Hi, we have a new customer: a charity that lends out prosthetic hands through its clinics. They want a wrist-driven right hand with a forearm section, for teenagers and adults who have lost their fingers and thumb but still have a working wrist and part of the palm. No batteries; it should open by itself when the wrist relaxes. They'd take about 100 a year, nearly every one in a different size. Draw the base size for a wrist 49 mm wide, with the remaining palm ending about 50 mm ahead of the wrist joint.

These get hard use. They're dropped, sweated in and rinsed under the tap, then come back and go out again. A clinic has to be able to change a broken finger or a worn part with hand tools, and take up slack while the hand is on the arm. It should hold 0.5 kg, say a 66 mm drinks can or a 40 mm handle, whichever way the hand is turned, and pick up a coin or a pen. It has to close within 35 degrees of wrist bend. A strong wearer puts 3 N m into the wrist, and a fingertip should survive 25 N bending it backwards. Keep it under 300 g. The fingertips shouldn't reach more than 200 mm ahead of the wrist joint, and the forearm part should end within 180 mm behind it so the elbow stays free.

The money is donated, so keep it cheap, but not so cheap that it comes back broken. We have the usual orthopaedic workshop: lathe, mill, ovens for sheet plastics, a sewing room, a laser cutter and desktop printers. Printing bureaus, moulders, metalworkers and the normal hardware and textile suppliers are a phone call away.

## Design

**1. What 35 degrees of wrist must deliver**

The wrist can pull cords that cross above its axis. A knuckle that bends 90° takes up 13.4 mm of cord: its two guide lips start 19.8 mm apart, less 6.4 mm that wraps round them. Cords 22 mm above the axis would draw that in 35°, with nothing left for slack. I set them about 28 mm up. They then draw 0.5 mm a degree, and a knuckle closes fully in about 28°. The pull is 3 N m / 0.028 m, about 110 N in all.

The load cases follow:
- 110 N on one cord, if a single digit takes everything.
- 25 N on the middle fingertip, 90 mm from its knuckle: 2.25 N m backwards.
- 4.9 N of payload in the grip.

**2. Five separate cords, without a balance bar**

A balance bar would share the pull between digits. It must let one digit stop while its neighbour draws 13 mm, so at 30° of tilt its ends stand 26 mm apart. Two such bars fill 52 mm of a wrist that is 54 mm wide inside, before a second tier joins them. I give each digit its own cord instead. The price is that the first digits to touch something halt the others, and the empty hand closes to a pinch, not a fist.

The cord is 0.7 mm braided line rated at 355 N. If a knot halves that, 177 N is left against 110 N. A 1.5 mm elastic over the back of each digit opens all its joints.

**3. Fourteen hinges in narrow fingers**

Each finger has three joints and the thumb two. Printed flexures would save the pins. But a 0.8 mm strip 10 mm long, bent 90°, has a radius of 6.4 mm and strains 0.4/6.4, about 6 %, at every grip. It would soon crack, so I use pinned tongues and forks.

The knuckles are 22 to 24 mm apart and the fingers 20 mm wide, which leaves no room for screw heads and nuts. The pins are therefore blind and sunk. Each has a snap leaf, a key that sets its angle, and a tapped M2 hole for drawing it out. Index and middle knuckles share one axis and one long pin.

**4. A fingertip bent backwards**

At the knuckle a heel on the tongue meets a ledge in the palm, on average 6.8 mm from the pin. The 2.25 N m become 330 N there. On a face of 2.9 x 4.4 mm that is 26 MPa, against about 45 MPa for printed nylon 12. The 6 mm pin carries about 350 N. With supports 1.5 mm inside each cheek it sees about 30 MPa in bending. The outer joints stop on a beak that bears on the neighbouring segment.

**5. Keeping the index straight in a pinch**

The thumb hangs under the palm and meets the index pad to pad at 25.6° of wrist. There the index cord has levers of 10.4 mm at the knuckle and 5 mm at the middle joint, and the pad bears 78, 49 and 13 mm from the three pins. Balance at the knuckle gives a pad force of 10.4/78 of the cord's pull. The end joint stays on its back stop only if its lever is under 13 x 10.4/78 = 1.7 mm. A plain 5 mm pin gives 2.9 mm and would curl the tip, so the index's pin is notched to bring the cord to about 1.5 mm. Play in the joint can add up to 0.2 mm, so the margin is thin and has to be tested.

**6. A wrist joint with a limb through it**

No axle can cross the wrist. Each side has its own pivot, with 54 mm clear between the ears for the 49 mm wrist. A pin goes in from inside, with its flange flush. The forearm's ear turns on a 13 mm journal. A cap screwed in from outside clamps the palm's ear on the pin's shoulder, so nothing that turns touches the cap. If an outer cord, 12.4 mm off centre, takes all 110 N, one pivot carries 78 N of it; with half of the wearer's 90 N push at right angles, that makes about 90 N. On 13 x 2.7 mm it is 2.6 MPa.

The rear edge of the palm stops the backward swing. The forward stop is at 60°, beyond what the cords allow, so it doesn't close beside skin.

**7. Taking up slack on the arm**

Five acetal blocks slide in the thick roof of the forearm shell, one for each cord. A stainless M2.5 x 16 screw draws each back over 7 mm, and a hex key reaches it along an open hollow on top. The full 110 N on one screw is 32 MPa. At the forward end nearly 6 mm of thread still engage.

**8. One process for a hundred different sizes**

Moulds lose at once, because nearly every hand has its own size. Filament printing is cheaper, but the pins' 0.8 mm snap leaves and the 0.5 mm slots beside them are hard to print cleanly with a usual 0.4 mm nozzle, and strings of plastic are hard to clear from the palm's closed cord bores, which have three bends each. I choose nylon 12 printed from powder. It needs no supports, but loose powder must get out, so each palm bore has a window as well as open ends.

Running fits get 0.4 mm on the diameter, held pins 0.2 mm, and tongues 0.3 mm on each side.

**9. Skin, straps and grip**

Foam of 3 mm lines both shells. The wearer's push goes through the palm strap: 3 N m at 33 mm is about 90 N, shared by two bars 3 mm thick. The forearm's bars are 2.4 mm. Rubber pads 1.5 mm thick give the tips their grip.

**Making**
- Shells, digit segments and digit pins: nylon 12, powder printed. Segments are printed on their sides, so that pin bores come out round and layers run along the digit. Pins are printed lying and tapped.
- Wrist pins and caps: turned from nylon 12 rod. The pins' flats are milled and the caps' spanner holes drilled.
- Cord blocks: cut from 5 mm acetal sheet, drilled and tapped.
- Liners and pads: cut flat from foam and nitrile rubber, then curved into place.
- Bought: tension screws, line, elastic, hook-and-loop tape.

**Assembly and service**
1. Tie the cords to their blocks, slide the blocks in from the front and start the screws. Stick in the liners.
2. Pin each digit together straight, from root to tip, and glue in its pad.
3. Pin the digits to the palm: little, ring, middle and index, thumb. The little finger's pin goes in through a relief under the ring finger's knuckle.
4. Set the palm's ears over the forearm's, push in the wrist pins from inside and screw on the caps.
5. Thread and tie the elastics. Draw the cords through with a wire and knot them in the tips, with the blocks at mid-travel. Fit the straps.

To change a segment, untie its cords, hold the pin's barb in with a pointed 1.2 mm wire and draw the pin with an M2 screw. Index and middle finger share their knuckle pin, so there both come loose together.

**Check against the brief**
- 49 mm wrist: met, 54 mm clear. A wider wrist needs a larger print.
- 50 mm of remaining palm: room provided, 62 mm ahead in the middle but about 46 mm at the little finger's edge; to be tried on the wearer, and made longer at that edge if the palm touches.
- Closing within 35°: met by geometry, 25.6° for a pinch and about 30° round a 40 mm handle. Cord stretch is to be tested, and the bend round the handle again with the longer fingers.
- Opening by itself: to be tested on every hand.
- 0.5 kg: missed in one attitude. At 3 N m I estimate 6 to 9 N of thumb force on a can. It needs about 4.5 N on rubber and nylon, so a strong wearer should hold it upright, but one who puts in less than 1.5 to 2.3 N m will drop it. What the weaker wearers can give has to be asked of the clinics before release; if it is too little, the bare nylon finger segments need rubber where they touch the can, so that less force holds it. A can gripped standing and then turned palm down will probably slide out. Before the hand goes out, the middle, ring and little fingers must be made longer, within the 27 mm of reach still free, and their cords knotted shorter, so that their pads close under the can before index and thumb halt them. That leaves them slightly bent at rest, costs some force at the fingertips and loads the knuckles' stops more, and has to be tried with a full can and in a pinch. The model still has these three fingers at their present lengths, without the shortened cords. The handle is to be tested.
- Coin and pen: to be tested, with a pinch estimated at 5 N for 3 N m at the wrist.
- 3 N m at the wrist: cords, screws and pivots have margin by calculation. Strap bars and cord knots are to be tested.
- 25 N backwards: the knuckle holds by calculation at the present lengths. On a middle finger 27 mm longer, 25 N x 117 mm make 2.9 N m; the knuckle's stop then sees 34 MPa and its pin 39 MPa, against about 45, so that finger is to be tested. The beaks of the outer joints are to be tested, and so is the index's notched tip pin, which sees about 37 MPa and is the weakest pin at the present lengths.
- Under 300 g: estimated at 250 g, to be weighed.
- Reach under 200 mm: met, 83 + 31 + 37 + 22 = 173 mm.
- Within 180 mm behind the wrist: met, about 160 mm.
- Slack taken up while worn: met, 3.5 mm on each cord from mid-travel with a hex key.
- Repair with hand tools: provided for; releasing the barbs is to be tested on printed pins, above all at the little finger's knuckle, where the relief leaves little room for a tool.
- Drops, sweat and rinsing: to be tested.
- Going out again: not shown. The wear of cords, elastics and snap leaves needs a test over many grips. The foam is glued in, so the clinics must say whether they will clean it or renew it for the next wearer.
- Many sizes: each is a new print, but holes for pins, cords and screws must keep their size.
- Cost: not costed. Prices for one hand's printing, turning and bought parts have to be asked and added up before release.

There is no grip lock, so the wearer must keep the wrist bent to hold on.

design.py (build123d, millimetres) builds the pieces and their assembly, and ends with product, the parts list, where each made piece names the folder of its shop programs. Part 1 of 2:

FILE: design.py
"""Wrist-driven prosthetic right hand: bending the wrist draws five tendons that curl the digits, and five elastics open them."""

import functools
import math
from collections import namedtuple

from build123d import *


# Every piece has X toward the fingertips, Y toward the thumb and Z out of the back of the hand.

# Printed fits
SIDE_PLAY = 0.3  # each side of a tongue
RIM_PLAY = 0.4  # round an ear
RUN_PLAY = 0.4  # a bore that turns on its pin
PIN_PLAY = 0.2  # a bore that holds its pin
BARB = 0.5  # a snap's catch
CATCH_PLAY = 0.2  # before and behind a catch
LEAD_IN = 0.3

# Cords, and their ways through the digits, which are short and open at both ends so that a wire clears them of powder
TENDON, TENDON_BORE = 0.7, 2.1  # braided line of 355 N
LIP = 3  # radius of the lips that a tendon slides over
KNOT_THROAT, THROAT_LENGTH = 1.5, 2.5  # a figure-eight in the doubled line, 2.8 across, bears on the throat; it lies loose in its pocket, and a wire pushes it out
ELASTIC, ELASTIC_BORE = 1.5, 2  # tied at about 3 N, over twice what lifts a finger
GROOVE = 2.2

# Digit joints. over, flex: swing behind and before straight. ear, rim, hub: radii of the fork's ears, the tongue and its groove.
# reach: depth of the fork. head, blind: the pin's ends from the middle. inlet, outlet: x, z of the centres of the tendon's lips before and behind the pin.
# elastic: its height. waist: the hub is open below and the tendon runs on the pin, which on the index is notched to so far under the axis.
# The tendon's lever, from straight to bent, is 6 to 10.6 at a knuckle, 5 to 7.6 at a middle joint, and 2.9 to 4 at an end joint, but 1.6 to 4 at the index's; the thumb's are 11 to 17.5 and 5 to 10.
# In a pinch the index's levers are 10.4, 5 and 1.6, and its pad bears 78, 49 and 13 from the pins: the knuckle presses, and both outer joints stay on their back stops.
Hinge = namedtuple("Hinge", "over flex ear rim hub tongue reach pin head blind inlet outlet elastic waist", defaults=[0])
JOINT_PIN = (6, 7.7, 6.8)
KNUCKLE = Hinge(0, 90, 6.5, 7.3, 5, 6.6, 8.7, *JOINT_PIN, (-9.9, -9.9), (9.9, -9.9), 6)
MIDDLE = Hinge(6, 110, 5.5, 6.6, 4.7, 6.6, 8.2, *JOINT_PIN, (-9, -6.3), (9, -6.3), 5.6)
END = Hinge(0, 65, 4.5, 5.1, 3.6, 5.2, 6.4, 5, 6.7, 5.4, (-8, -4.9), (6.2, -4.3), 4.8, 1.1)
THUMB_BASE = KNUCKLE._replace(inlet=(-14.8, -14.8), outlet=(14.8, -14.8))
THUMB_END = MIDDLE._replace(over=0, flex=70, inlet=(-13.5, -8), outlet=(12.5, -8.2))
BEAK_SLOPE, SEAM = 16, 0.9  # the open seam round a middle joint's ears
FORK_CORNER = 2.4
LEDGE_ANGLE, HEEL = 15, 1  # the knuckle's stop, and how far the tongue's rim rises toward it
SADDLE = 8  # radius of the hollow behind a knuckle's cheeks
HORN, NOTCH, NOTCH_FLOOR, HOOD = 2.5, 5, 4.5, 4
BARB_AT, BARB_LENGTH = 2.7, 1.7  # from a pin's head; the ramp ends short of the tongue
BARB_POCKET = 3  # width of the barb's pocket in the fork
LEAF, LEAF_WIDTH, LEAF_LENGTH, LEAF_GAP = 0.8, 2, 8.5, 0.7  # a pin's snap leaf, strained 1 % going in or out
LEAF_SUNK, LEAF_SLOT = 0.2, 0.5  # the leaf lies under the pin's skin between two slots, so the tongue bears on the shoulders beside it and can't press the barb in
RELEASE, RELEASE_FROM, RELEASE_TO = 1.3, 8, 3  # a groove in the fork, open to the palm side: a pointed 1.2 wire slid up it holds the square barb in
KEY, KEY_WIDTH, KEY_LENGTH = 1, 2, 1  # the key on a pin's head
DRAW, DRAW_DEPTH, DRAW_DRILL, DRAW_DRILL_DEPTH, DRAW_OFF = 2, 2.8, 1.6, 3.5, 0.7  # each head is tapped M2, off centre, for a screw that then draws the pin from its blind bore; the hole is printed at core size
WAIST_CROWN = 4  # radius of the floor of a tip pin's notch

# Fingers: knuckle in the palm, splay, lengths between axes, and the bend of the three joints as they stand
# aside, skew: the ring finger's tendon crosses its knuckle off centre and aslant, clear of the way in for the little finger's pin
Finger = namedtuple("Finger", "at splay first second pose aside skew", defaults=[0, 0])
FINGERS = {
    "index": Finger((83, 47, 9), 0, 29, 37, (11, 61, 24)),
    "middle": Finger((83, 25, 9), 0, 31, 37, (44, -6, 12)),
    "ring": Finger((83, 1, 4), -1, 26, 32, (84, 82, 42), 2.5, -10),
    "little": Finger((73, -22, -6), -3, 23, 32, (82, 103, 32)),
}
TWIN = KNUCKLE._replace(blind=KNUCKLE.blind + FINGERS["index"].at[1] - FINGERS["middle"].at[1])  # one pin for two knuckles
FINGERTIP = [(-7, 6.5), (0, 7.2), (6, 7.5), (13, 7.2), (18.5, 5.6), (22, 0)]  # x, radius
ELASTIC_KNOT_AT, ELASTIC_KNOT = 5, (3, 1.9)
TENDON_KNOT_AT, TENDON_KNOT, KNOT_DEPTH = (17.7, 5.8), 3.2, 7  # x, z of the pocket's mouth
FINGER_FLARE, THUMB_FLARE = (25, 1), (40, 2.5)  # a tip's bell mouth: its turn

# The thumb hangs under the palm with its pad toward the fingers, and closes on the index's pad
THUMB_AT, THUMB_YAW, THUMB_LEAN, THUMB_DIP = (46, 52, -24), -17, 7, 108
THUMB_LENGTH, THUMB_POSE, THUMB_KNOT, THUMB_KNOT_SHIFT = 40, (90, 0), (-13, 0, 8), 8.5
THUMB_BALL = (9, 12, 16, 11.5)  # depth of the first segment's palm side, from its root on
THUMB_BOSS = [  # shell sections, as below
    (-39, 0.5, 5, -4, 0, 5), (-28, -4, 6.5, -11, 0, 8), (-20, -8, 8, -14.5, 0, 10.5), (-12, -9.8, 9.2, -15, 0, 11), (-5, -9.8, 9.6, -13, 0, 9.6), (1, -9.2, 9.2, -10, 0, 8.6), (8, -8.8, 8.8, -8, 0, 8),
]
THUMB_TIP = [(-7, 8.4), (2, 9), (12, 8.8), (20, 8.2), (26.5, 6.2), (31, 0)]

# Wrist
WRIST_HEIGHT, PALM_PITCH, ARM_PITCH = 19.3, 18, 12
WRIST_FLEX = 60  # the stop lies beyond what the tendons allow, so it never shuts beside the skin
PALM_EAR, PALM_EAR_IN, PALM_EAR_OUT, FACET, SEAM_ANGLE = 13.5, 31.5, 34.5, 16, 141
ARM_EAR, ARM_EAR_IN, ARM_EAR_OUT, THRUST_BOSS = 11.5, 27, 30, 19  # 54 clear between the ears, for a wrist of 49
TOE, TOE_ANGLE, LEDGE_TO = 15, -30, 55  # the wrist's forward stop, flush in the walls
# Each pivot is a binding post and its screw. The cap clamps the palm's ear on the pin's shoulder, so the pin stands square and the gauntlet turns on it.
# A flat takes the journal's drag, and nothing that moves touches the cap
WRIST_PIN, WRIST_FLANGE, FLANGE = 13, 17, 1
SPIGOT, SPIGOT_FLAT = 10, 4
CAP_HEAD, CAP_FROM, CAP_TO, CAP_EDGE = 13, 33.9, 35.3, 0.4
CAP_THREAD, CAP_PITCH, CAP_RELIEF, CAP_NECK = 6, 1, 1.5, 4.7  # M6
SPANNER_HOLE, SPANNER_SPAN = 2, 9.6

# Shell sections: x, y from and to, z of the bottom, widest line and top, fullness of the near top, far top and bottom.
# The palm's also say how far they follow the knuckles' arch, how deep they dip between the fingers, and how far they follow their stagger.
PALM_SKIN = [
    (-18, -34, 34.5, -20, 0, 27, 3.4, 5.5, 4, 0, 0, 0),
    (0, -35, 36, -20, 0, 28.5, 3.3, 5.4, 4, 0, 0, 0),
    (19, -35.5, 42, -16, 1, 29.5, 2.9, 4.4, 4, 0.1, 0, 0),
    (38, -36, 46, -12, 2, 29, 2.7, 3.3, 4, 0.25, 0, 0.1),
    (55, -35, 53, -6, 5, 26.5, 2.8, 3.4, 4, 0.45, 0, 0.4),
    (68, -33.5, 56.5, -2, 8, 23.5, 3.3, 3.7, 5, 0.7, 0.06, 0.8),
    (78, -32, 57, 1, 10, 19.8, 4.6, 4.6, 5, 0.95, 0.25, 1),
    (85, -31.5, 56.5, 2, 10, 17.5, 6, 6, 6, 1, 0.5, 1),
    (96, -31.5, 56.5, 4, 10, 15, 6, 6, 6, 1, 0.6, 0.9),
    (112, -31.5, 56.5, 5, 10, 14, 6, 6, 6, 1, 0.6, 0),
]
PALM_ROOM = [
    (-20, -27.5, 27.5, -45, -6, 22.5, 4.4, 7, 4, 0, 0, 0),
    (14, -27.5, 27.5, -45, -6, 21.5, 4.4, 7, 4, 0, 0, 0),
    (26, -31.5, 37.5, -45, -6, 20.3, 3.3, 5.4, 4, 0.05, 0, 0),
    (38, -32, 41, -45, -6, 18.7, 2.9, 4.6, 4, 0.2, 0, 0),
    (57, -30, 48, -45, -8, 13, 2.7, 5, 4, 0.5, 0, 0),
    (76, -28, 51, -45, -14, 2, 2.6, 6, 4, 0.6, 0, 0),
]
ROOM_END = [(39, -38), (51, -24), (62, 0), (68, 24), (67, 42), (58, 56)]
GAUNTLET_SKIN = [
    (-165, -38, 38, -20, 12, 44, 2.5, 2.5, 2.5),
    (-135, -43.5, 43.5, -22, 10, 42, 2.5, 2.5, 2.5),
    (-105, -41.5, 41.5, -24, 9, 41, 2.5, 2.5, 2.5),
    (-75, -36, 36, -25, 7, 39.5, 2.5, 2.5, 2.5),
    (-45, -32.5, 32.5, -25, 6, 38, 2.6, 2.6, 2.6),
    (-15, -30.5, 30.5, -24, 5, 36, 2.7, 2.7, 3.6),
    (18, -30.5, 30.5, -24, 4, 33, 2.7, 2.7, 5),
]
GAUNTLET_ROOM = [
    (-166, -35, 35, -17, 12, 41, 2.5, 2.5, 2.5),
    (-135, -40.5, 40.5, -19, 10, 39, 2.5, 2.5, 2.5),
    (-105, -38.5, 38.5, -21, 9, 36.5, 2.5, 2.5, 2.5),
    (-75, -33, 33, -22, 7, 31.5, 2.8, 2.8, 2.5),
    (-45, -29.5, 29.5, -22, 6, 27, 4.2, 4.2, 2.8),
    (-15, -27.2, 27.2, -23, 5, 23.3, 5, 5, 4),
    (19, -26, 26, -24, 4, 19, 5, 5, 5),
]

# Palm: webs between the knuckles, its rear edge, the sunken field with two lanes, and each finger's three tie-off holes
WEBS = [("little", "ring", 71), ("ring", "middle", 77), ("middle", "index", 78)]
CHEEK_CROWN, WEB_CROWN = 45, 17  # radii of a cheek's outer face and of the web between two cheeks
CHEEK, KNUCKLE_ROW, ARCH_STEP, WEB_DIP = 8, (85, 10), 5.5, 4.5
PALM_SCOOP = (11.5, 15, 28)  # x of the apex, half axes
FIELD = [(84, -14), (70, -15), (58, -15.5), (47, -15), (37, -14.5), (31, -11.5), (27.5, -5), (28.5, 2), (30, 8), (28, 15), (29, 21), (35, 26), (48, 31), (61, 34), (72, 36), (86, 37)]
LANES = [((-6, 4), (-6, 8)), ((11, 22), (20, 32))]  # y of the flat's edges, at the rear and at the knuckle
LANE_ROWS = [(20, 3), (38, 2.1), (56, 1), (74, -0.3), (90, -2)]  # x, depth of the flat
LANE_FLANK = [(1.5, 0.7), (4.5, 3.2), (13, 11)]  # out from the flat's edge, and down
FIELD_BLEND, FIELD_RIM = 1.5, 1  # in its valleys, and round its edge
TIE_HOLES = {
    "index": [(55, 40), (61, 39), (70, 46)],
    "middle": [(57, 17), (63, 24), (71, 23)],
    "ring": [(54, -4), (61, -6), (67, -1)],
    "little": [(54, -22), (58, -18), (62, -22)],
}
TIE_HOLE, TIE_DEPTH, TIE_GROOVE = 3.6, 3.8, 2.4
KNOT_TAILS, TAIL_TIP = {"index": (52.5, 36.5), "middle": (54, 15.5), "ring": (51, -3.5), "little": (53, -19)}, 1.2  # where each knot's hole runs out in a teardrop
VENTS, VENT, VENT_AT = ("ring", "little"), 1, 6  # a pinhole over the elastic's bore, so far behind these knuckles
TIE_BOW = {"index": (-1, 1.5)}  # how far a groove's middle lies off the straight
# Each tendon runs through the palm's roof in a closed bore with three round bends and a bell mouth at each end. The first bend and the last
# bring it in line with its tensioner and its knuckle. A window beside the middle bend opens it to the inside, ahead of the liner
TENDON_BENDS = {"little": (49, -25, 12.5), "ring": (59, 1, 16), "middle": (65, 20, 16), "index": (53, 35, 19), "thumb": (52, 46, 18)}
PALM_BORE, CORD_PITCH, FAIRLEAD = 2.4, 6.2, 7
ENTRY_AT, ENTRY_HEIGHT, ENTRY_DIP, ENTRY_RUN = 13.3, 25.3, 12, 5.5  # the bore's straight ends: x and z, slope, and length to the corner of the bend
OUTLET_DIP, OUTLET_RUN = 28, 3.5
BEND_RADII, BELL_RADIUS, BELL_TURN = (12, 12, 8), 4, 35
WINDOW, WINDOW_WIDTH, WINDOW_DEPTH = 8, 3.2, 12
WINDOWS = {"little": 10, "ring": -8.5, "middle": -11, "index": -7.5, "thumb": -13}  # along the bore, from the corner of its middle bend

# Gauntlet: rear scallop and side edge, the stepped and bevelled front, and the long hollow on top
SCALLOP = [(-149, -48), (-151, -37), (-150, -29), (-141, -22), (-131, -14), (-124, -2), (-127, 10), (-137, 19), (-148, 26), (-157, 32), (-162, 40), (-163, 48)]
SIDE_EDGE = [(-161, 46), (-160, 32), (-155, 16), (-149, 2), (-138, -4), (-120, -7), (-90, -9), (-50, -9), (-22, -7), (-7, -6)]
FRONT_SCOOP = [(42, -25, 26, 33), (29.5, -8.5, 14, 26), (16, -14, 15, 25)]  # z, x of the apex, half axes
FRONT_STEP, STEP_DEPTH, STEP_BLEND = (-17.5, 26, 27), 1.8, 1.2  # x of the apex, half axes
HOLLOW = [(-150, 27), (-120, 25.5), (-95, 24.5), (-76, 22), (-63, 16.5), (-54.5, 8.5), (-52, 0)]
HOLLOW_DEPTH, HOLLOW_FADE, HOLLOW_BLEND, HOLLOW_RIM = 7.5, -116, 3, 1
HOLLOW_WALL = [(44, 2.8), (24, -3.4)]  # z, and how far the wall stands outside its outline there

# Each digit has its own tensioner in the gauntlet's roof, drawn back by a stainless screw that a key reaches along the hollow while the hand is worn
SCREW_SEAT, SCREW_TILT, SCREW_WEB = (-45.5, 0, 32.4), 9, 3
SCREW, SCREW_LENGTH, SCREW_HEAD, SCREW_HEAD_HEIGHT, SCREW_SOCKET, SCREW_HOLE = 2.5, 16, 4.5, 2.5, 2, 2.8  # ISO 4762 M2.5 x 16 in A2: 32 MPa at 110 N, and it yields at 1500 N
TENSIONER_LENGTH, TENSIONER_WIDTH, TENSIONER_HEIGHT = 25, 5, 5
TENSIONER_SET = 3.5  # the middle of its 7 mm of travel; a turn of the screw is 3 degrees at a knuckle, and the thread, at 4 degrees of lead, locks itself
TAP_DRILL, TAP_DEPTH, DRILL_DEPTH = 2.05, 14.5, 16
NOSE_LENGTH, NOSE_HEIGHT, TIE_EYE, TIE_AT = 6.5, 3, 2, 21  # the tendon is tied through the eye and twice round the nose, with a Palomar knot

# Straps and liners
ARM_BAR, PALM_BAR, BAR_HEIGHT, FAIRING = 2.4, 3, 8, 7  # flat bars, faired into the walls; the wearer's whole push goes through the palm's
TAPE, TAPE_ROOM, LINER = 1.2, 1.6, 3
ARM_STRAPS = [(-120, 25, -21), (-78, 25, -20)]  # x from, width, z of the lowest point
PALM_STRAP = (23, 20, -9.5)
ARM_BAR_AT, PALM_BAR_AT = 1, -3  # z
Liner = namedtuple("Liner", "at tilt length radius panels thickness roll", defaults=[LINER, 0])  # panels from the middle outward: width at the rear, taper, the bend that follows
ARM_LINER = Liner((-119, 0, 37.5), (0, 8, 0), 102, 12, [(7.5, -2.5, 14), (16.5, 7.5, 54), (8, 2, 0)])
PALM_LINER = Liner((18, -2.5, 21.3), (4.5, 13, 14), 26, 20, [(6, -3, 8), (5, -10, 30), (3.5, 3, 0)])
LINER_CORNER = 2

# Rubber grip pads, let into the palm side of each tip
FINGER_PAD = Liner((17.2, 0, -6.6), (180, 27, 90), 7, 6.5, [(1, 0, 25), (2.5, 0, 0)], 1.5)
THUMB_PAD = Liner((23.6, 0, -7.7), (180, 21, 90), 8, 15, [(1, 0, 21), (2.5, 0, 0)], 1.5, -20)  # rolled to lie flat on the index's

# The middle of a can of 66 in the hand, the wrist's bend in a pinch and round a handle of 40, and the digits' bends on that handle
GRIP_AT, WRIST_PINCH, WRIST_WRAP = (84, 20, -58), 25.6, 30
WRAP = {"index": (27, 60, 65), "middle": (47, 45, 65), "ring": (67, 9, 65), "little": (44, 48, 65), "thumb": (25, 70)}

PALM_AT = Pos(0, 0, WRIST_HEIGHT) * Rot(0, -PALM_PITCH, 0)
GAUNTLET_AT = Pos(0, 0, WRIST_HEIGHT) * Rot(0, ARM_PITCH, 0)
SEATS = {name: Pos(f.at) * Rot(0, 0, f.splay) for name, f in FINGERS.items()}
SEATS["thumb"] = Pos(THUMB_AT) * Rot(0, 0, THUMB_YAW) * Rot(THUMB_LEAN, 0, 0) * Rot(0, THUMB_DIP, 0) * Rot(180, 0, 0)
LEAF_BACK = Rot(0, 180, 0)  # a pin's leaf faces the root of its fork
# The ring knuckle is shut in on its thumb side, so its pin goes in from the other and its head shows in the web
PIN_SEATS = {"index": (SEATS["index"] * LEAF_BACK, TWIN), "little": (SEATS["little"] * LEAF_BACK, KNUCKLE), **{name: (SEATS[name] * Rot(0, 0, 180), KNUCKLE) for name in ("ring", "thumb")}}
CORD_LANES = {name: (k - 2) * CORD_PITCH for k, name in enumerate(TENDON_BENDS)}
SCREW_SEATS = {name: Pos(0, y, 0) * Pos(SCREW_SEAT) * Rot(0, SCREW_TILT, 0) for name, y in CORD_LANES.items()}


def polar(radius, angle):
    return radius * math.cos(math.radians(angle)), radius * math.sin(math.radians(angle))


def spot(place, *point):
    return (place * Pos(*point)).position


def rod(a, b, diameter):
    a, b = Vector(a), Vector(b)
    return Solid.make_cylinder(diameter / 2, (b - a).length, Plane(a, z_dir=b - a))


def across(y0, y1, diameter):
    return rod((0, y0, 0), (0, y1, 0), diameter)


def eye(y0, y1, diameter):
    """A bore across the hand with a lead-in at each end."""
    r, way = diameter / 2, math.copysign(1, y1 - y0)
    with BuildPart() as hole:
        with BuildSketch():
            Polygon((0, y0 - way), (r + LEAD_IN, y0 - way), (r + LEAD_IN, y0), (r, y0 + way * LEAD_IN), (r, y1 - way * LEAD_IN), (r + LEAD_IN, y1), (r + LEAD_IN, y1 + way), (0, y1 + way), align=None)
        revolve(axis=Axis.Y)
    return hole.part


def channel(points, diameter, sections):
    """A cord's curved groove."""
    path = Edge.make_spline(points)
    rings, side = [], Vector(0, 1, 0)
    for k in range(sections):
        at, way = path @ (k / (sections - 1)), path % (k / (sections - 1))
        side = (side - way * side.dot(way)).normalized()
        rings.append(Wire.make_circle(diameter / 2, Plane(at, x_dir=side, z_dir=way)))
    return Solid.make_loft(rings)


def backward(tool):
    return tool.mirror(Plane.YZ)


def meets(body, start, way):
    """Where a ray first meets a body, and the normal there."""
    hits = [hit for hit in body.find_intersection_points(Axis(start, way)) if (hit[0] - Vector(start)).dot(Vector(way)) > 0]
    return min(hits, key=lambda hit: (hit[0] - Vector(start)).length)


# Sculpted bodies


def knuckle_line(y):
    """How far the row of knuckles lies ahead of and above its section at y, and how near y is to a web."""
    row = sorted((f.at for f in FINGERS.values()), key=lambda at: at[1])
    ahead, above, web = row[0][0] - KNUCKLE_ROW[0], row[0][2] - KNUCKLE_ROW[1], 0
    for (x0, y0, z0), (x1, y1, z1) in zip(row, row[1:]):
        off = y - (y0 + y1) / 2
        step = (1 + math.tanh(off / ARCH_STEP)) / 2
        ahead, above, web = ahead + (x1 - x0) * step, above + (z1 - z0) * step, web + math.exp(-(off / WEB_DIP) ** 2)
    return ahead, above, web


def rim_point(row, angle):
    x, y0, y1, bottom, widest, top, near, far, below, arch, dip, stagger = (*row, 0, 0, 0)[:12]
    c, s = polar(1, angle)
    power, high = (below, widest - bottom) if s < 0 else (far if c > 0 else near, top - widest)
    r = (abs(c) ** power + abs(s) ** power) ** (-1 / power)
    between = lambda a, b: (a + b + (b - a) * r * c) / 2
    ahead, above, web = knuckle_line(between(*PALM_SKIN[-1][1:3]))
    return Vector(x + stagger * ahead, between(y0, y1), widest + high * r * s * (1 - dip * web) + arch * above)


def even(rows, count):
    """Sections at even steps, on curves that pass through the given ones and never overshoot them."""
    rates = [[(v - u) / (b[0] - a[0]) for u, v in zip(a, b)] for a, b in zip(rows, rows[1:])]
    slopes = [rates[0], *([2 * p * q / (p + q) if p * q > 0 else 0 for p, q in zip(a, b)] for a, b in zip(rates, rates[1:])), rates[-1]]
    for i in range(count):
        x = rows[0][0] + (rows[-1][0] - rows[0][0]) * i / (count - 1)
        k = sum(row[0] < x for row in rows[1:-1])
        step = rows[k + 1][0] - rows[k][0]
        t = (x - rows[k][0]) / step
        yield [a + (b - a) * t * t * (3 - 2 * t) + step * t * (1 - t) * (p * (1 - t) - q * t) for a, b, p, q in zip(rows[k], rows[k + 1], slopes[k], slopes[k + 1])]


def lofted(rows, count=36, sections=20):
    """A smooth body through shell sections."""
    rims = [[rim_point(row, 360 * k / count - 90) for k in range(count)] for row in even(rows, sections)]
    return Solid.make_loft([Wire([Edge.make_spline(rim, periodic=True, parameters=list(range(count + 1)))]) for rim in rims])


def bone(rows):
    """A digit's body through sections: x, half width, height above and below the axis."""
    return lofted([(x, -half, half, -below, 0, above, 2.3, 2.3, 2.3) for x, half, above, below in rows], 16, 5)


# Joint tools. The fork lies toward +X of the axis and the tongue comes from -X.


def mitre(h):
    return 90 - h.flex / 2


def lip(centre, along=0):
    """The centre of one of a tendon's lips, at a joint that lies so far along the segment."""
    return Vector(along + centre[0], centre[1])


def lip_tops(rear, front, height):
    """The ends of a straight that lies so high over two lips."""
    rise = (front - rear).normalized().rotate(Axis.Z, 90) * (LIP + height)
    return rear + rise, front + rise


def channel_place(front, skew):
    """A channel's side view, turned about its front lip."""
    return Pos(front.X + LIP, 0, 0) * Rot(0, 0, skew) * Pos(-front.X - LIP, 0, 0) * Rot(90, 0, 0)


def tendon_channel(rear, front, bell=False, skew=0):
    """A tendon's way through a segment, whose floor runs out over a round lip at each end. bell: ahead of a knuckle the roof rounds off as well"""
    middle, (a, b) = (rear + front) / 2, lip_tops(rear, front, TENDON_BORE)
    with BuildPart() as cut:
        with BuildSketch(Plane(channel_place(front, skew))):
            if bell:
                level = rear.Y + 2 * TENDON_BORE
                corner = a + (b - a) * (level - a.Y) / (b.Y - a.Y)
                Polygon((rear.X - 2 * LIP, level), (rear.X - 2 * LIP, rear.Y), rear, front, b, corner, align=None)
                fillet(vertices().sort_by_distance(corner)[0], LIP)
                with Locations(front):
                    Circle(LIP + TENDON_BORE)
            else:
                SlotCenterPoint(middle, front, 2 * (LIP + TENDON_BORE))
            SlotCenterPoint(middle, front, 2 * LIP, mode=Mode.SUBTRACT)
            Polygon(rear, rear + Vector(-2 * LIP, -2 * LIP), (front.X + 2 * LIP, rear.Y - 2 * LIP), front + Vector(2 * LIP, 0), front, align=None, mode=Mode.SUBTRACT)
        extrude(amount=GROOVE / 2, both=True)
    return cut.part


def seam(h, along, turn=0):
    (x, z), (dx, dz) = polar(h.ear, 90 + BEAK_SLOPE + turn), polar(along, BEAK_SLOPE + turn)
    return x + dx, z + dz


def pin_seat(h, up=1):
    """Blind bore with a lead-in and a keyway: the pin goes home only with its key there, and its barb is then in the pocket behind, where the release groove meets it"""
    r, floor, keyway = (h.pin + PIN_PLAY) / 2, -h.blind - CATCH_PLAY, h.head - KEY_LENGTH - CATCH_PLAY
    pocket = h.head - BARB_AT + CATCH_PLAY - h.tongue / 2
    with BuildPart() as seat:
        with BuildSketch():
            Polygon((0, floor), (r, floor), (r, h.head - LEAD_IN), (r + LEAD_IN, h.head + 0.2), (r + LEAD_IN, h.head + 3), (0, h.head + 3), align=None)
        revolve(axis=Axis.Y)
        with Locations((0, h.tongue / 2, 0)):
            Box(r + BARB + 0.2, pocket, BARB_POCKET, align=(Align.MIN, Align.MIN, Align.CENTER))
        with Locations((r - 0.1, h.tongue / 2, up * (RELEASE_TO - RELEASE_FROM) / 2)):
            Box(RELEASE, pocket, RELEASE_FROM + RELEASE_TO, align=(Align.MIN, Align.MIN, Align.CENTER))
        with Locations((0, keyway, 0)):
            Box(h.pin / 2 + KEY + CATCH_PLAY, h.head + 3 - keyway, KEY_WIDTH + 2 * CATCH_PLAY, align=(Align.MIN, Align.MIN, Align.CENTER))
    return seat.part


@functools.cache
def fork_cut(h):
    """Two round ears, the seat of the beak above them and the mitre below. A middle joint's lip stands forward between the ears."""
    with BuildPart() as cut:
        with BuildSketch():
            RectangleRounded(2 * h.reach, h.tongue + 2 * SIDE_PLAY, FORK_CORNER)
            Rectangle(h.reach, h.tongue + 2 * SIDE_PLAY, align=(Align.MAX, Align.CENTER))
        extrude(amount=15, both=True)
        if h is MIDDLE:
            with BuildSketch(Plane.XZ):
                with Locations(h.outlet):
                    Circle(LIP)
            extrude(amount=h.tongue, both=True, mode=Mode.SUBTRACT)
        with BuildSketch(Plane.XZ):
            Polygon((-22, -16), polar(24, -mitre(h)), (0, 0), seam(h, 0), seam(h, 24), (-22, 16), align=None)
            Circle(h.ear, mode=Mode.SUBTRACT)
        extrude(amount=12, both=True)
        add(pin_seat(h))
    return cut.part


@functools.cache
def beak_cut(h):
    """A grooved tongue under a beak that stops the joint when it is straight, or h.over degrees past that."""
    with BuildPart() as cut:
        with BuildSketch(Plane.XZ):
            Polygon(polar(26, mitre(h) - 180), (22, -26), seam(h, 24, h.over), seam(h, 0, h.over), (0, 0), align=None)
            Circle(h.ear + (RIM_PLAY if h is END else SEAM))
        extrude(amount=12, both=True)
        with BuildSketch(Plane.XY.offset(h.elastic - 0.4)):
            Rectangle(2 * h.reach + 2, h.tongue)
        extrude(amount=10, mode=Mode.SUBTRACT)
        with BuildSketch():
            Rectangle(22, 24, align=(Align.MIN, Align.CENTER))
            with Locations((-h.reach, 0)):
                Ellipse(2 * h.reach - RIM_PLAY - h.over / 8, h.reach + 0.3, mode=Mode.SUBTRACT)
        extrude(amount=12)
        add(across(-h.tongue / 2, h.tongue / 2, 2 * h.rim), mode=Mode.SUBTRACT)
        with BuildSketch(Plane.XZ):
            roof, shift = h.elastic + 1.1, (h.elastic - 0.7 - h.hub) / 2
            guide = h.hub + 0.3 if h.waist else -h.inlet[0] - LIP  # the tendon's way opens between the tongue's rims
            Polygon((-1, roof), (-1, 0), (-guide, -1), (-guide, -2 * h.rim), (h.reach + 1, -2 * h.rim), (h.reach + 1, roof), align=None)
            with Locations((shift, shift)):
                Circle(h.hub + shift, mode=Mode.SUBTRACT)
            if h.waist:
                with Locations((-guide, 0)):
                    Rectangle(guide + h.reach, 2 * h.rim, align=(Align.MIN, Align.MAX))
        extrude(amount=GROOVE / 2, both=True)
        add(eye(-h.tongue / 2, h.tongue / 2, h.pin + RUN_PLAY))
    return cut.part


@functools.cache
def knuckle_cut(h):
    """The palm's fork: round cheeks, a hood over the tongue and a ledge that stops it."""
    saddle = h.ear + SADDLE - 0.2
    with BuildPart() as cut:
        with BuildSketch(Plane.XZ):
            Circle(h.reach)
            Polygon((-10, -12), (HOOD, -12), (HOOD, 0), (-10, 0), align=None)
            with BuildSketch(Plane.XZ, mode=Mode.SUBTRACT):
                Polygon((0, 0), polar(18, -mitre(h)), polar(18, LEDGE_ANGLE), align=None)
                Circle(h.hub + RIM_PLAY, mode=Mode.SUBTRACT)
        extrude(amount=h.tongue / 2 + SIDE_PLAY, both=True)
        with BuildSketch(Plane.XY.offset(h.hub)):
            RectangleRounded(2 * HOOD, h.tongue + 2 * SIDE_PLAY, HOOD - 1)
        extrude(amount=12)
        with BuildSketch(Plane.XZ):
            Polygon((-45, -20), polar(22, -mitre(h)), (0, 0), (0, 20), (-45, 20), align=None)
            Circle(h.ear, mode=Mode.SUBTRACT)
        extrude(amount=11.6, both=True)
        with BuildSketch(Plane.XY.offset(saddle)):
            RectangleRounded(2 * SADDLE, 23, SADDLE - 2)
            split(bisect_by=Plane.YZ)
        revolve(axis=Axis((0, 0, saddle), (0, 1, 0)))
    return cut.part


@functools.cache
def horn_cut(h):
    """A knuckle's tongue with its heel, between two horns and a notch."""
    with BuildPart() as cut:
        with BuildSketch(Plane.XZ):
            Polygon(polar(26, mitre(h) - 180), (22, -26), (22, 14), (HORN - 1, 14), (HORN, h.ear + 0.9), (0, h.ear + 0.3), (0, 0), align=None)
            Circle(h.ear + RIM_PLAY)
        extrude(amount=12, both=True)
        with BuildSketch(Plane.XY.offset(NOTCH_FLOOR)):
            SlotOverall(2 * NOTCH, h.tongue + 2 * SIDE_PLAY)
            Rectangle(NOTCH, h.tongue + 2 * SIDE_PLAY, align=(Align.MIN, Align.CENTER))
        extrude(amount=10)
        with BuildSketch(Plane.XZ):
            with Locations((0, 0), polar(HEEL, LEDGE_ANGLE)):
                Circle(h.rim)
            Polygon((0, 0), polar(26, mitre(h) - 180), (22, -26), polar(22, LEDGE_ANGLE), align=None, mode=Mode.SUBTRACT)
            Circle(h.hub)
            Polygon((0, 0), (0, NOTCH_FLOOR), (-9, NOTCH_FLOOR), (-9, -3), polar(9, mitre(h) - 180), align=None)
        extrude(amount=h.tongue / 2, both=True, mode=Mode.SUBTRACT)
        with BuildSketch(Plane.XZ):
            Polygon((0, 0), (h.reach, 0), (h.reach, 10), (0.5 - NOTCH, 10), (0.5 - NOTCH, NOTCH_FLOOR), align=None)
            Circle(h.elastic - 0.8, mode=Mode.SUBTRACT)
        extrude(amount=GROOVE / 2, both=True)
        add(eye(-h.tongue / 2, h.tongue / 2, h.pin + RUN_PLAY))
    return cut.part


# Digits


def first_segment(length, root, end, skew=0, below=(8.4, 8.8, 9.5, 9.4)):
    with BuildPart() as segment:
        add(bone([(-9, 9.4, 9.4, below[0]), (0, 9.7, 9.8, below[1]), (length / 3, 10, 9.9, below[2]), (2 * length / 3, 9.9, 9.6, below[3]), (length, 9.2, 9.2, 8.6), (length + 9, 8, 8.7, 7.6)]))
        add(backward(horn_cut(root)), mode=Mode.SUBTRACT)
        add(Pos(length, 0, 0) * beak_cut(end), mode=Mode.SUBTRACT)
        add(tendon_channel(lip(root.outlet), lip(end.inlet, length), True, skew), mode=Mode.SUBTRACT)
        add(rod((3, 0, root.elastic), (length - 0.5, 0, end.elastic), ELASTIC_BORE), mode=Mode.SUBTRACT)
    return segment.part


def second_segment(length):
    with BuildPart() as segment:
        add(bone([(-7, 9.1, 8.2, 8.4), (3, 9.5, 8.5, 8.8), (length / 2, 8.7, 8, 8.3), (length - 4, 7.6, 7.1, 7.1), (length + 6, 6.7, 6.5, 6.4)]))
        add(fork_cut(MIDDLE), mode=Mode.SUBTRACT)
        add(Pos(length, 0, 0) * backward(fork_cut(END)), mode=Mode.SUBTRACT)
        add(tendon_channel(lip(MIDDLE.outlet), lip(END.inlet, length)), mode=Mode.SUBTRACT)
        add(rod((6, 0, MIDDLE.elastic), (length - 4, 0, END.elastic), ELASTIC_BORE), mode=Mode.SUBTRACT)
    return segment.part


def tip_way(h, shift):
    """The tendon's straight way through an end segment: where it passes over its lip, its knot, and the mouth of the knot's pocket."""
    centre, end, clear = lip(h.outlet), lip(TENDON_KNOT_AT, shift), LIP + TENDON_BORE / 2
    start = centre + ((end - centre).normalized() * clear).rotate(Axis.Z, math.degrees(math.acos(clear / (end - centre).length)))
    return [Vector(point.X, 0, point.Y) for point in (start, end - (end - start).normalized() * KNOT_DEPTH, end)]


def bell(diameter, radius, turn, past=1):
    """A bore's flared mouth, which opens from z = 0 downward and turns a line by so many degrees"""
    out, down = polar(radius, turn)
    with BuildPart() as mouth:
        with BuildSketch(Plane.XZ):
            with BuildLine():
                flare = CenterArc((diameter / 2 + radius, 0), radius, 180, turn)
                Polyline(flare @ 1, (diameter / 2 + radius - out, -down - past), (0, -down - past), (0, 0), flare @ 0)
            make_face()
        revolve(axis=Axis.Z)
    return mouth.part


def knot_bore(h, shift):
    """The tendon's bore, which funnels from a flared mouth into a throat under the knot's pocket"""
    start, knot, end = tip_way(h, shift)
    seat, r, throat = (knot - start).length, TENDON_BORE / 2, KNOT_THROAT / 2
    with BuildPart() as hole:
        with BuildSketch(Plane.XZ):
            Polygon((0, 0), (r, 0), (r, seat - THROAT_LENGTH - 1), (throat, seat - THROAT_LENGTH), (throat, seat), (TENDON_KNOT / 2, seat), (TENDON_KNOT / 2, seat + 2 * KNOT_DEPTH), (0, seat + 2 * KNOT_DEPTH), align=None)
        revolve(axis=Axis.Z)
        add(bell(TENDON_BORE, LIP, *(FINGER_FLARE if h is END else THUMB_FLARE)))
    return Plane(start, x_dir=(0, 1, 0), z_dir=end - start).location * hole.part


def pad_place(pad):
    return Rot(pad.roll, 0, 0) * Pos(pad.at) * Rot(*pad.tilt) * Pos(-pad.length / 2, 0, 0)


def pad_recess(pad, above=3):
    *middle, (last, _, _) = pad.panels
    room = pad._replace(length=pad.length + PIN_PLAY, radius=pad.radius + above, thickness=pad.thickness + above, panels=[*middle, (last + PIN_PLAY / 2, 0, 0)])
    return pad_place(room) * Pos(0, 0, above) * liner(room)


def tip(outline, h, joint, shift, pad):
    """A rounded end segment, with a pocket in its back for each cord's knot and a recess underneath for its pad."""
    with BuildPart() as segment:
        with BuildSketch(Plane.XZ):
            with BuildLine():
                Spline(*outline, tangents=((1, 0.12), (0, -1)))
                Polyline(outline[-1], (outline[0][0], 0), outline[0])
            make_face()
        revolve(axis=Axis.X)
        add(joint, mode=Mode.SUBTRACT)
        with BuildSketch(Plane.XY.offset(h.elastic - 1.5)):
            with Locations((ELASTIC_KNOT_AT + shift, 0)):
                Ellipse(*ELASTIC_KNOT)
        extrude(amount=8, mode=Mode.SUBTRACT)
        add(rod((0.5, 0, h.elastic), (ELASTIC_KNOT_AT + shift, 0, h.elastic), ELASTIC_BORE), mode=Mode.SUBTRACT)
        add(knot_bore(h, shift), mode=Mode.SUBTRACT)
        add(pad_recess(pad), mode=Mode.SUBTRACT)
    return segment.part


def make_index_first_segment():
    return first_segment(FINGERS["index"].first, KNUCKLE, MIDDLE)


def make_middle_first_segment():
    return first_segment(FINGERS["middle"].first, KNUCKLE, MIDDLE)


def make_ring_first_segment():
    return first_segment(FINGERS["ring"].first, KNUCKLE, MIDDLE, FINGERS["ring"].skew)


def make_little_first_segment():
    return first_segment(FINGERS["little"].first, KNUCKLE, MIDDLE)


def make_long_second_segment():
    return second_segment(FINGERS["index"].second)


def make_short_second_segment():
    return second_segment(FINGERS["ring"].second)


def make_fingertip():
    return tip(FINGERTIP, END, backward(beak_cut(END)), 0, FINGER_PAD)


def make_thumb_segment():
    return first_segment(THUMB_LENGTH, THUMB_BASE, THUMB_END, below=THUMB_BALL)


def make_thumb_tip():
    return tip(THUMB_TIP, THUMB_END, fork_cut(THUMB_END), THUMB_KNOT_SHIFT, THUMB_PAD)


def draw_hole(h, depth=0):
    """A point on the axis of the tapped hole in a pin's head"""
    return -DRAW_OFF, h.head - depth, 0


def snap_pin(h, notched=False):
    """A solid pin with one barbed leaf sunk in its side between two shoulders; a key on its head lies in line with the leaf, and a tapped hole beside it"""
    r, barb, catch = h.pin / 2, (h.pin + PIN_PLAY) / 2 + BARB, h.head - BARB_AT
    nose, root, back = catch - BARB_LENGTH, catch - LEAF_LENGTH, r - LEAF_SUNK
    gap = back - LEAF - LEAF_GAP / 2
    with BuildPart() as hook:
        with BuildSketch():
            Polygon((back - LEAF, nose), (r - 0.4, nose), (barb + 0.1, catch - 0.3), (barb + 0.1, catch), (back - LEAF, catch), align=None)
        extrude(amount=LEAF_WIDTH / 2, both=True)
        add(Pos(BARB, 0, 0) * across(root, h.head, h.pin + PIN_PLAY), mode=Mode.INTERSECT)
    with BuildPart() as relief:
        with BuildSketch():
            Polygon((back, root), (r + LEAF_SUNK, root - LEAF_GAP), (r + LEAF_SUNK, catch), (back, catch), align=None)
        revolve(axis=Axis.Y)
        Box(h.pin, 2 * h.head, LEAF_WIDTH, align=(Align.MIN, Align.CENTER, Align.CENTER), mode=Mode.INTERSECT)
    with BuildPart() as pin:
        with BuildSketch():
            Polygon((0, -h.blind), (r - LEAD_IN, -h.blind), (r, LEAD_IN - h.blind), (r, h.head - LEAD_IN), (r - LEAD_IN, h.head), (0, h.head), align=None)
        revolve(axis=Axis.Y)
        with BuildSketch():
            with Locations((gap, (root + catch + LEAF_GAP) / 2)):
                SlotOverall(LEAF_LENGTH + LEAF_GAP, LEAF_GAP, rotation=90)
            with Locations((gap, catch)):
                Rectangle(h.pin, LEAF_GAP, align=(Align.MIN, Align.MIN))
        extrude(amount=LEAF_WIDTH / 2 + LEAF_SLOT, both=True, mode=Mode.SUBTRACT)
        with Locations(*((gap, root, side * (LEAF_WIDTH + LEAF_SLOT) / 2) for side in (-1, 1))):
            Box(h.pin, LEAF_LENGTH, LEAF_SLOT, align=(Align.MIN, Align.MIN, Align.CENTER), mode=Mode.SUBTRACT)
        add(relief.part, mode=Mode.SUBTRACT)
        add(hook.part)
        with BuildSketch():
            Polygon((0, h.head), (r + KEY, h.head), (r + KEY, h.head - KEY_LENGTH + LEAD_IN), (r + KEY - LEAD_IN, h.head - KEY_LENGTH), (0, h.head - KEY_LENGTH), align=None)
        extrude(amount=KEY_WIDTH / 2, both=True)
        add(rod(draw_hole(h), draw_hole(h, DRAW_DRILL_DEPTH), DRAW_DRILL), mode=Mode.SUBTRACT)
        if notched:  # a tip pin lies leaf back and upside down, so its notch is on this side
            with BuildSketch(Plane.XZ):
                Rectangle(h.pin + 1, h.pin, align=(Align.CENTER, Align.MIN))
                with Locations((0, h.waist - WAIST_CROWN)):
                    Circle(WAIST_CROWN, mode=Mode.SUBTRACT)
            extrude(amount=GROOVE / 2, both=True, mode=Mode.SUBTRACT)
    return pin.part


def make_joint_pin():
    return snap_pin(KNUCKLE)


def make_twin_pin():
    return snap_pin(TWIN)


def make_tip_pin():
    return snap_pin(END)


def make_index_tip_pin():
    """The notch shortens the tendon's lever, so that the index's tip stays straight in a pinch"""
    return snap_pin(END, notched=True)


# Strap bars


Bar = namedtuple("Bar", "place half thickness feet")


def bar_on(room, x, width, z, side, thickness):
    """Where a strap bar lies on a wall: X along the tape's width, Z into the limb's room; and the wall where its fairings end"""
    (rear_foot, _), (a, rear), (b, front), (front_foot, _) = (meets(room, (at, 0, z), (0, side, 0)) for at in (x - FAIRING, x, x + width, x + width + FAIRING))
    along = (b - a).normalized()
    inward = (along * (rear + front).dot(along) - rear - front).normalized()
    plane = Plane((a + b) / 2 + inward * 0.3, x_dir=along, z_dir=inward)
    return Bar(plane.location, (b - a).length / 2 + 1, thickness, [plane.to_local_coords(foot) for foot in (rear_foot, front_foot)])


def bar_sleeve(bar, grow, half):
    """The bar's section, grown all round."""
    with BuildPart() as sleeve:
        with BuildSketch(Plane.YZ):
            with Locations((0, bar.thickness / 2)):
                SlotOverall(BAR_HEIGHT + 2 * grow, bar.thickness + 2 * grow)
        extrude(amount=half, both=True)
    return bar.place * sleeve.part


def strap_bar(bar):
    """A flat bar whose ends slope down into the wall"""
    with BuildPart() as fairings:
        for way, foot in zip((-1, 1), bar.feet):
            for x, low, high in ((way * bar.half, -2.4, bar.thickness + 0.2), (foot.X, foot.Z - 2.2, foot.Z - 0.3)):
                with BuildSketch(Plane.YZ.offset(x)):
                    with Locations((0, (low + high) / 2)):
                        RectangleRounded(BAR_HEIGHT + 2, high - low, 0.4 * (high - low))
            loft(ruled=True)
    return [*(bar.place * fairing for fairing in fairings.solids()), bar_sleeve(bar, 0, bar.half + 0.3)]


@functools.cache
def palm_bars():
    x, width, _ = PALM_STRAP
    return [bar_on(lofted(PALM_ROOM), x, width, PALM_BAR_AT, side, PALM_BAR) for side in (-1, 1)]


@functools.cache
def arm_bars(k):
    x, width, _ = ARM_STRAPS[k]
    return [bar_on(lofted(GAUNTLET_ROOM), x, width, ARM_BAR_AT, side, ARM_BAR) for side in (-1, 1)]


# Palm


@functools.cache
def palm_skin():
    return lofted(PALM_SKIN, 84, 24)


@functools.cache
def palm_back():
    with BuildPart() as back:
        add(palm_skin())
        add(field_cut(), mode=Mode.SUBTRACT)
        fillet(edges(Select.NEW).sort_by(SortBy.LENGTH)[-1], FIELD_RIM)
    return back.part


@functools.cache
def under(body, x, y, depth):
    """The point at that depth under the back of the hand."""
    point, normal = meets(body(), (x, y, 60), (0, 0, -1))
    return point - normal * depth


def web_cut(near, far, x):
    """The round-ended gap between two knuckles, which flares above and below them."""
    (_, y0, z0), (_, y1, z1) = FINGERS[near].at, FINGERS[far].at
    middle = (z0 + 3 * z1) / 4
    with BuildPart() as cut:
        for z in (middle - 17, middle, middle + 17):
            a, b = y0 + CHEEK - (z - z0) ** 2 / (2 * CHEEK_CROWN), y1 - CHEEK + (z - z1) ** 2 / (2 * CHEEK_CROWN)
            with BuildSketch(Plane.XY.offset(z)):
                with Locations((x + 30 - (z - middle) ** 2 / (2 * WEB_CROWN), (a + b) / 2)):
                    SlotOverall(60, b - a)
        loft()
    return cut.part


def lane_section(rear, front, x, depth):
    """A flat crown between two sloping flanks."""
    share = (x - LANE_ROWS[0][0]) / (LANE_ROWS[-1][0] - LANE_ROWS[0][0])
    y0, y1 = (a + (b - a) * share for a, b in zip(rear, front))
    near, crown, far = (under(palm_skin, x, y, 0) - Vector(0, 0, depth) for y in (y0, (y0 + y1) / 2, y1))
    along = (far - near).normalized()
    down = along.cross(Vector(1, 0, 0))
    near, far = (end + (crown - (near + far) / 2) * 0.6 for end in (near, far))
    rim = [*(near - along * out + down * low for out, low in LANE_FLANK[::-1]), near + along, crown, far - along, *(far + along * out + down * low for out, low in LANE_FLANK)]
    return Wire([Edge.make_spline(rim, parameters=[-22, -10, -6.5, -4, 0, 4, 6.5, 10, 22]), *Wire.make_polygon([rim[-1], crown + down * 24, rim[0]], close=False).edges()])


def field_cut():
    """The sunken field on the back of the hand: sloping walls round two raised lanes."""
    base = Plane((55, 10, 25), x_dir=(1, 0, -0.18), z_dir=(0.18, -0.22, 1))
    border = [base.to_local_coords(under(palm_skin, x, y, 0)) for x, y in FIELD]
    with BuildPart() as cut:
        for level in (5, -11):
            with BuildSketch(base.offset(level)):
                with BuildLine():
                    rim = [Vector(p.X, p.Y) + Vector(min(p.X + 12, 0), p.Y).normalized() * 0.6 * (level - p.Z) for p in border]
                    Spline(*rim)
                    Line(rim[-1], rim[0])
                make_face()
        loft(ruled=True)
        for lane in LANES:
            add(Solid.make_loft([lane_section(*lane, *row) for row in LANE_ROWS]), mode=Mode.SUBTRACT)
        *valleys, _ = edges().filter_by(lambda edge: edge.center().X < FIELD[0][0] - FIELD_BLEND).sort_by(SortBy.LENGTH)
        fillet(valleys, FIELD_BLEND)
    return cut.part


def palm_room():
    """The room for the wearer's palm, open below and behind"""
    with BuildPart() as room:
        add(lofted(PALM_ROOM))
        with BuildSketch():
            with BuildLine():
                Spline(*ROOM_END)
                Polyline(ROOM_END[-1], (-30, ROOM_END[-1][1]), (-30, ROOM_END[0][1]), ROOM_END[0])
            make_face()
        extrude(amount=50, both=True, mode=Mode.INTERSECT)
    return room.part


def wrist_room():
    """All that lies behind the palm's rear edge; the gauntlet's shoulders fill it and stop the hand there."""
    apex, long, wide = PALM_SCOOP
    with BuildPart() as room:
        with BuildSketch(Plane.XZ):
            edge = Vector(polar(PALM_EAR, SEAM_ANGLE))
            Polygon(edge, edge + Vector(polar(60, SEAM_ANGLE - 90)), (-200, 200), (-200, -40), (edge.X, -40), align=None)
        extrude(amount=60, both=True)
        with BuildSketch():
            with Locations((apex - long, 0)):
                Ellipse(long, wide)
                Rectangle(20, 2 * wide, align=(Align.MAX, Align.CENTER))
        extrude(amount=45, both=True)
    return room.part


def knuckle_mouth(name):
    """The throat of the bell mouth under a knuckle, and the way that it points"""
    root, aside = (KNUCKLE, FINGERS[name].aside) if name in FINGERS else (THUMB_BASE, 0)
    place = SEATS[name] * Pos(root.inlet[0], aside, root.inlet[1]) * Rot(0, OUTLET_DIP, 0) * Pos(0, 0, LIP + PALM_BORE / 2) * Pos(-0.4, 0, 0)
    return place.position, Plane(place).x_dir


def tendon_way(name):
    """A tendon's way from the palm's rear edge to the underside of its knuckle: its two ends, and the corners of its bends between them"""
    entry, (outlet, way) = Pos(ENTRY_AT, CORD_LANES[name], ENTRY_HEIGHT) * Rot(0, ENTRY_DIP, 0), knuckle_mouth(name)
    return entry.position, spot(entry, ENTRY_RUN, 0, 0), Vector(TENDON_BENDS[name]), outlet - way * OUTLET_RUN, outlet


def tendon_path(name):
    with BuildLine() as path:
        FilletPolyline(*tendon_way(name), radius=BEND_RADII)
    return path.wire()


def tendon_cut(name):
    """A tendon's bore with its bell mouths, and the window by which the powder leaves and a threading wire is led on"""
    entry, first, bend, last, outlet = tendon_way(name)
    way, down = (last - bend if WINDOWS[name] > 0 else bend - first).normalized(), Vector(0, 0, -1)
    path = tendon_path(name)
    mouths = [Plane(end, z_dir=corner - end).location * bell(PALM_BORE, BELL_RADIUS, BELL_TURN, 2) for end, corner in ((entry, first), (outlet, last))]
    with BuildPart() as cut:
        with BuildSketch(Plane(entry, z_dir=first - entry)):
            Circle(PALM_BORE / 2)
        sweep(path=path)
        add(mouths)
        with BuildSketch(Plane(bend + way * WINDOWS[name], x_dir=way, z_dir=down - way * down.dot(way)).offset(-0.3)):
            SlotOverall(WINDOW, WINDOW_WIDTH)
        extrude(amount=WINDOW_DEPTH)
    return cut.part


def fairlead(name):
    """A swelling that keeps a wall round the tendon's bore where it opens under a knuckle"""
    outlet, way = knuckle_mouth(name)
    return rod(outlet - way * 8, outlet + way * 4, FAIRLEAD)


def thumb_boss():
    with BuildPart() as boss:
        add(lofted([(*row, 2.3, 2.3, 2.3) for row in THUMB_BOSS], 16, 9))
        add(backward(knuckle_cut(THUMB_BASE)), mode=Mode.SUBTRACT)
    return SEATS["thumb"] * boss.part


def ear_recess():
    """The room for the gauntlet's ears and the swing of their toes. The wall that it leaves ahead of each toe is the forward stop"""
    stop = TOE_ANGLE - PALM_PITCH - ARM_PITCH + WRIST_FLEX
    with BuildPart() as recess:
        with BuildSketch(Plane.XZ):
            Circle(TOE + RIM_PLAY)
            Polygon((0, 0), polar(30, stop), (30, 30), (-30, 30), polar(30, 180), align=None, mode=Mode.SUBTRACT)
            Circle(PALM_EAR + 0.5)
            Polygon((0, 0), polar(30, stop), polar(30, LEDGE_TO), align=None, mode=Mode.SUBTRACT)
            Circle(ARM_EAR + RIM_PLAY)
        extrude(amount=PALM_EAR_IN, both=True)
    return recess.part


def spigot_hole(y0, y1):
    """The hole in a palm's ear for the wrist pin's spigot, with its flat"""
    with BuildPart() as hole:
        with BuildSketch(Plane.XZ.offset(-y0)):
            Circle((SPIGOT + PIN_PLAY) / 2)
            split(bisect_by=Plane.XZ.offset(-SPIGOT_FLAT - PIN_PLAY / 2))
        extrude(amount=y0 - y1)
    return hole.part

def elastic_way(name):
    """An elastic's way from its knuckle: up through one hole, along the groove, down the next, and on to the knot."""
    knot, down, up = TIE_HOLES[name]
    low = TIE_DEPTH - ELASTIC_BORE / 2 - 0.2
    bow = [(a + b) / 2 + off for a, b, off in zip(up, down, TIE_BOW.get(name, (0, 0)))]
    return [spot(SEATS[name], -3.5, 0, KNUCKLE.elastic - 0.5), *(under(palm_back, *hole, depth) for hole, depth in ((up, low), (up, 0.5), (bow, 0.5), (down, 0.5), (down, low), (knot, low)))]


def tie_off(name):
    """Three holes behind a knuckle: a teardrop for the knot, and two that are joined by a groove."""
    way, root, tail = elastic_way(name), under(palm_back, *TIE_HOLES[name][0], 0), under(palm_back, *KNOT_TAILS[name], 0)
    with BuildPart() as cut:
        for hole in TIE_HOLES[name]:
            add(rod(under(palm_back, *hole, TIE_DEPTH), under(palm_back, *hole, -3), TIE_HOLE))
        add(Solid.make_cone(TIE_HOLE / 2 - 0.1, TAIL_TIP / 2, (tail - root).length, Plane(root, z_dir=tail - root)))
        for a, b in (way[:2], way[-2:]):
            add(rod(a, b, ELASTIC_BORE))
        add(channel(way[2:5], TIE_GROOVE, 5))
        if name in VENTS:
            vent = way[0] + (way[1] - way[0]) * (FINGERS[name].at[0] - VENT_AT - way[0].X) / (way[1] - way[0]).X
            add(rod(vent, vent + Vector(0, 0, TIE_DEPTH), VENT))
    return cut.part


def thumb_tie_off():
    knot = Vector(THUMB_KNOT)
    return SEATS["thumb"] * (rod((-3.5, 0, KNUCKLE.elastic - 0.5), knot, ELASTIC_BORE) + rod(knot - Vector(0, 0, 1.5), knot + Vector(0, 0, 8), TIE_HOLE))


def make_palm():
    with BuildPart() as palm:
        add(palm_back())

        # Knuckle forks, the room for the wearer and the thumb's boss
        add([fairlead(name) for name in ("little", "ring", "middle")])
        for name in FINGERS:
            add(SEATS[name] * backward(knuckle_cut(KNUCKLE)), mode=Mode.SUBTRACT)
        for web in WEBS:
            add(web_cut(*web), mode=Mode.SUBTRACT)
        add(palm_room(), mode=Mode.SUBTRACT)
        add(thumb_boss())

        # Rear edge and wrist ears
        add(wrist_room() - across(-61, 61, 2 * PALM_EAR), mode=Mode.SUBTRACT)
        with BuildSketch(Plane.XZ):
            Polygon((0, 0), (-20, 0), (-20, -30), (16, -30), (16, -PALM_EAR - 2), (0, -PALM_EAR), align=None)
            Circle(PALM_EAR, mode=Mode.SUBTRACT)
        extrude(amount=50, both=True, mode=Mode.SUBTRACT)
        cuts = [ear_recess()]
        for side in (-1, 1):
            seat, inside = side * CAP_FROM, side * PALM_EAR_IN
            cuts += [spigot_hole(inside - side, seat), across(seat, side * 44, CAP_HEAD + 2 * SIDE_PLAY), across(side * PALM_EAR_OUT, side * 46, 2 * FACET)]
            cuts += [Solid.make_cone((SPIGOT + PIN_PLAY) / 2 + LEAD_IN, 0, (SPIGOT + PIN_PLAY) / 2 + LEAD_IN, Plane((0, inside, 0), z_dir=(0, side, 0)))]
        add(cuts, mode=Mode.SUBTRACT)

        # Pin bores, and a relief under the ring finger by which the little finger's pin goes in
        cuts = [seat * pin_seat(h, round(Plane(seat).z_dir.dot(Plane(SEATS[name]).z_dir))) for name, (seat, h) in PIN_SEATS.items()]
        add([*cuts, SEATS["little"] * Pos(-KEY / 2, 0, 0) * across(KNUCKLE.head + 1, CHEEK + KNUCKLE.head + KNUCKLE.blind + LEAD_IN, KNUCKLE.pin + KEY + 0.8)], mode=Mode.SUBTRACT)

        # Strap bars
        add([bar_sleeve(bar, TAPE_ROOM, bar.half - 0.1) for bar in palm_bars()], mode=Mode.SUBTRACT)
        add([part for bar in palm_bars() for part in strap_bar(bar)])

        # The elastics' tie-offs and the tendons' ways
        add([*map(tie_off, TIE_HOLES), thumb_tie_off()], mode=Mode.SUBTRACT)
        add([tendon_cut(name) for name in TENDON_BENDS], mode=Mode.SUBTRACT)
    return palm.part


# Gauntlet


def hollow_cut():
    """The long U-shaped hollow, deepest at its front and fading out toward the rear."""
    sink = lambda x: HOLLOW_DEPTH * (x - HOLLOW_FADE) / (HOLLOW[-1][0] - HOLLOW_FADE)
    border = [*HOLLOW, *((x, -y) for x, y in HOLLOW[-2::-1])]
    with BuildPart() as cut:
        for z, grow in HOLLOW_WALL:
            with BuildSketch(Plane.XY.offset(z)):
                with BuildLine():
                    rim = [Vector(x, y) + Vector(max(x + 80, 0) / 2, y).normalized() * grow for x, y in border]
                    Spline(*rim)
                    Line(rim[-1], rim[0])
                make_face()
        loft(ruled=True)
        add(lofted([(x, y0, y1, bottom, widest, top - sink(x), *rest) for x, y0, y1, bottom, widest, top, *rest in GAUNTLET_SKIN]), mode=Mode.SUBTRACT)
        fillet(edges(Select.NEW).sort_by(Axis.X)[-1], HOLLOW_BLEND)
    return cut.part


def step_cut():
    """The sunken crescent above the bevelled front."""
    apex, long, wide = FRONT_STEP
    with BuildPart() as cut:
        with BuildSketch(Plane.XY.offset(WRIST_HEIGHT)):
            with Locations((apex + long, 0)):
                Ellipse(long, wide)
        extrude(amount=25)
        add(lofted([(x, y0, y1, bottom, widest, top - STEP_DEPTH, *rest) for x, y0, y1, bottom, widest, top, *rest in GAUNTLET_SKIN]), mode=Mode.SUBTRACT)
        fillet(edges(Select.NEW).sort_by(Axis.X)[0], STEP_BLEND)
    return cut.part


def tensioner_way():
    """From the hollow forward: the sink for a screw's head, its hole, and the tensioner's channel, which opens under the gauntlet's front edge"""
    with BuildPart() as way:
        add(rod((-18, 0, 0), (0, 0, 0), SCREW_HEAD + RUN_PLAY))
        add(rod((0, 0, 0), (SCREW_WEB, 0, 0), SCREW_HOLE))
        with BuildSketch(Plane.YZ.offset(SCREW_WEB)):
            Rectangle(TENSIONER_WIDTH + RUN_PLAY, TENSIONER_HEIGHT + RUN_PLAY)
        extrude(amount=45)
    return way.part


def make_gauntlet():
    toe = [(0, 0), polar(ARM_EAR - 0.2, TOE_ANGLE - 55), polar(TOE, TOE_ANGLE - 16), polar(TOE, TOE_ANGLE)]
    with BuildPart() as gauntlet:
        add(lofted(GAUNTLET_SKIN))
        add(hollow_cut(), mode=Mode.SUBTRACT)
        fillet(edges(Select.NEW).sort_by(Axis.X)[-1], HOLLOW_RIM)
        add(step_cut(), mode=Mode.SUBTRACT)
        add(lofted(GAUNTLET_ROOM), mode=Mode.SUBTRACT)

        # Side edge, ears and the shoulders that meet the palm
        with BuildSketch(Plane.XZ):
            with BuildLine():
                Spline(*SIDE_EDGE)
                Polyline(SIDE_EDGE[-1], (0, 0), (2, SIDE_EDGE[0][1]), SIDE_EDGE[0])
            make_face()
            Circle(ARM_EAR)
            Polygon(*toe, align=None)
        extrude(amount=50, both=True, mode=Mode.INTERSECT)
        with BuildPart(mode=Mode.INTERSECT):
            add(Rot(0, -PALM_PITCH - ARM_PITCH, 0) * wrist_room())
            with BuildSketch(Plane.XZ):
                Circle(PALM_EAR + 0.2)
                Rectangle(TOE + 1, TOE + 1, align=(Align.MIN, Align.MAX))
            extrude(amount=40, both=True)
        add([across(-ARM_EAR_IN, ARM_EAR_IN, 2 * TOE + 1), *(across(side * ARM_EAR_OUT, side * 40, 2 * (TOE + RIM_PLAY)) for side in (-1, 1))], mode=Mode.SUBTRACT)

        # A thrust boss on each ear, its bearing, and the recess in which the wrist pin's flange lies flush
        for side in (-1, 1):
            boss, floor = side * (PALM_EAR_IN - PIN_PLAY), side * (ARM_EAR_IN + FLANGE + PIN_PLAY)
            add(across(floor, boss, THRUST_BOSS))
            add([eye(floor, boss + side * LEAD_IN, WRIST_PIN + RUN_PLAY), across(side * (ARM_EAR_IN - 1), floor, WRIST_FLANGE + 2 * RUN_PLAY)], mode=Mode.SUBTRACT)

        # Rear scallop and bevelled front
        with BuildSketch():
            with BuildLine():
                Spline(*SCALLOP)
                Polyline(SCALLOP[-1], (-180, SCALLOP[-1][1]), (-180, SCALLOP[0][1]), SCALLOP[0])
            make_face()
        extrude(amount=50, both=True, mode=Mode.SUBTRACT)
        for z, apex, long, wide in FRONT_SCOOP:
            with BuildSketch(Plane.XY.offset(z)):
                with Locations((apex + long, 0)):
                    Ellipse(long, wide)
        loft(ruled=True, mode=Mode.SUBTRACT)

        # The tensioners' channels and the strap bars
        add([seat * tensioner_way() for seat in SCREW_SEATS.values()], mode=Mode.SUBTRACT)
        bars = [bar for k in range(len(ARM_STRAPS)) for bar in arm_bars(k)]
        add([bar_sleeve(bar, TAPE_ROOM, bar.half - 0.1) for bar in bars], mode=Mode.SUBTRACT)
        add([part for bar in bars for part in strap_bar(bar)])
    return gauntlet.part


def tensioner_profile():
    """A block with a lead-in behind, and a thinner, rounded nose that leaves the tendon room in the channel"""
    neck = TENSIONER_LENGTH - NOSE_LENGTH
    with BuildSketch() as profile:
        Rectangle(neck, TENSIONER_HEIGHT, align=(Align.MIN, Align.CENTER))
        chamfer(vertices().group_by(Axis.X)[0], LEAD_IN)
        with Locations((neck, 0)):
            SlotOverall(2 * NOSE_LENGTH, NOSE_HEIGHT)
    return profile.sketch


def make_tensioner():
    """It slides in the gauntlet's roof, tapped behind for its screw, with an eye in its nose for the tendon"""
    with BuildPart() as block:
        extrude(Plane.XZ * tensioner_profile(), TENSIONER_WIDTH / 2, both=True)
        add(Pos(TIE_AT, 0, 0) * Rot(90, 0, 0) * eye(-NOSE_HEIGHT / 2, NOSE_HEIGHT / 2, TIE_EYE), mode=Mode.SUBTRACT)
        add([rod((0, 0, 0), (TAP_DEPTH, 0, 0), SCREW), rod((0, 0, 0), (DRILL_DEPTH, 0, 0), TAP_DRILL)], mode=Mode.SUBTRACT)
    return block.part
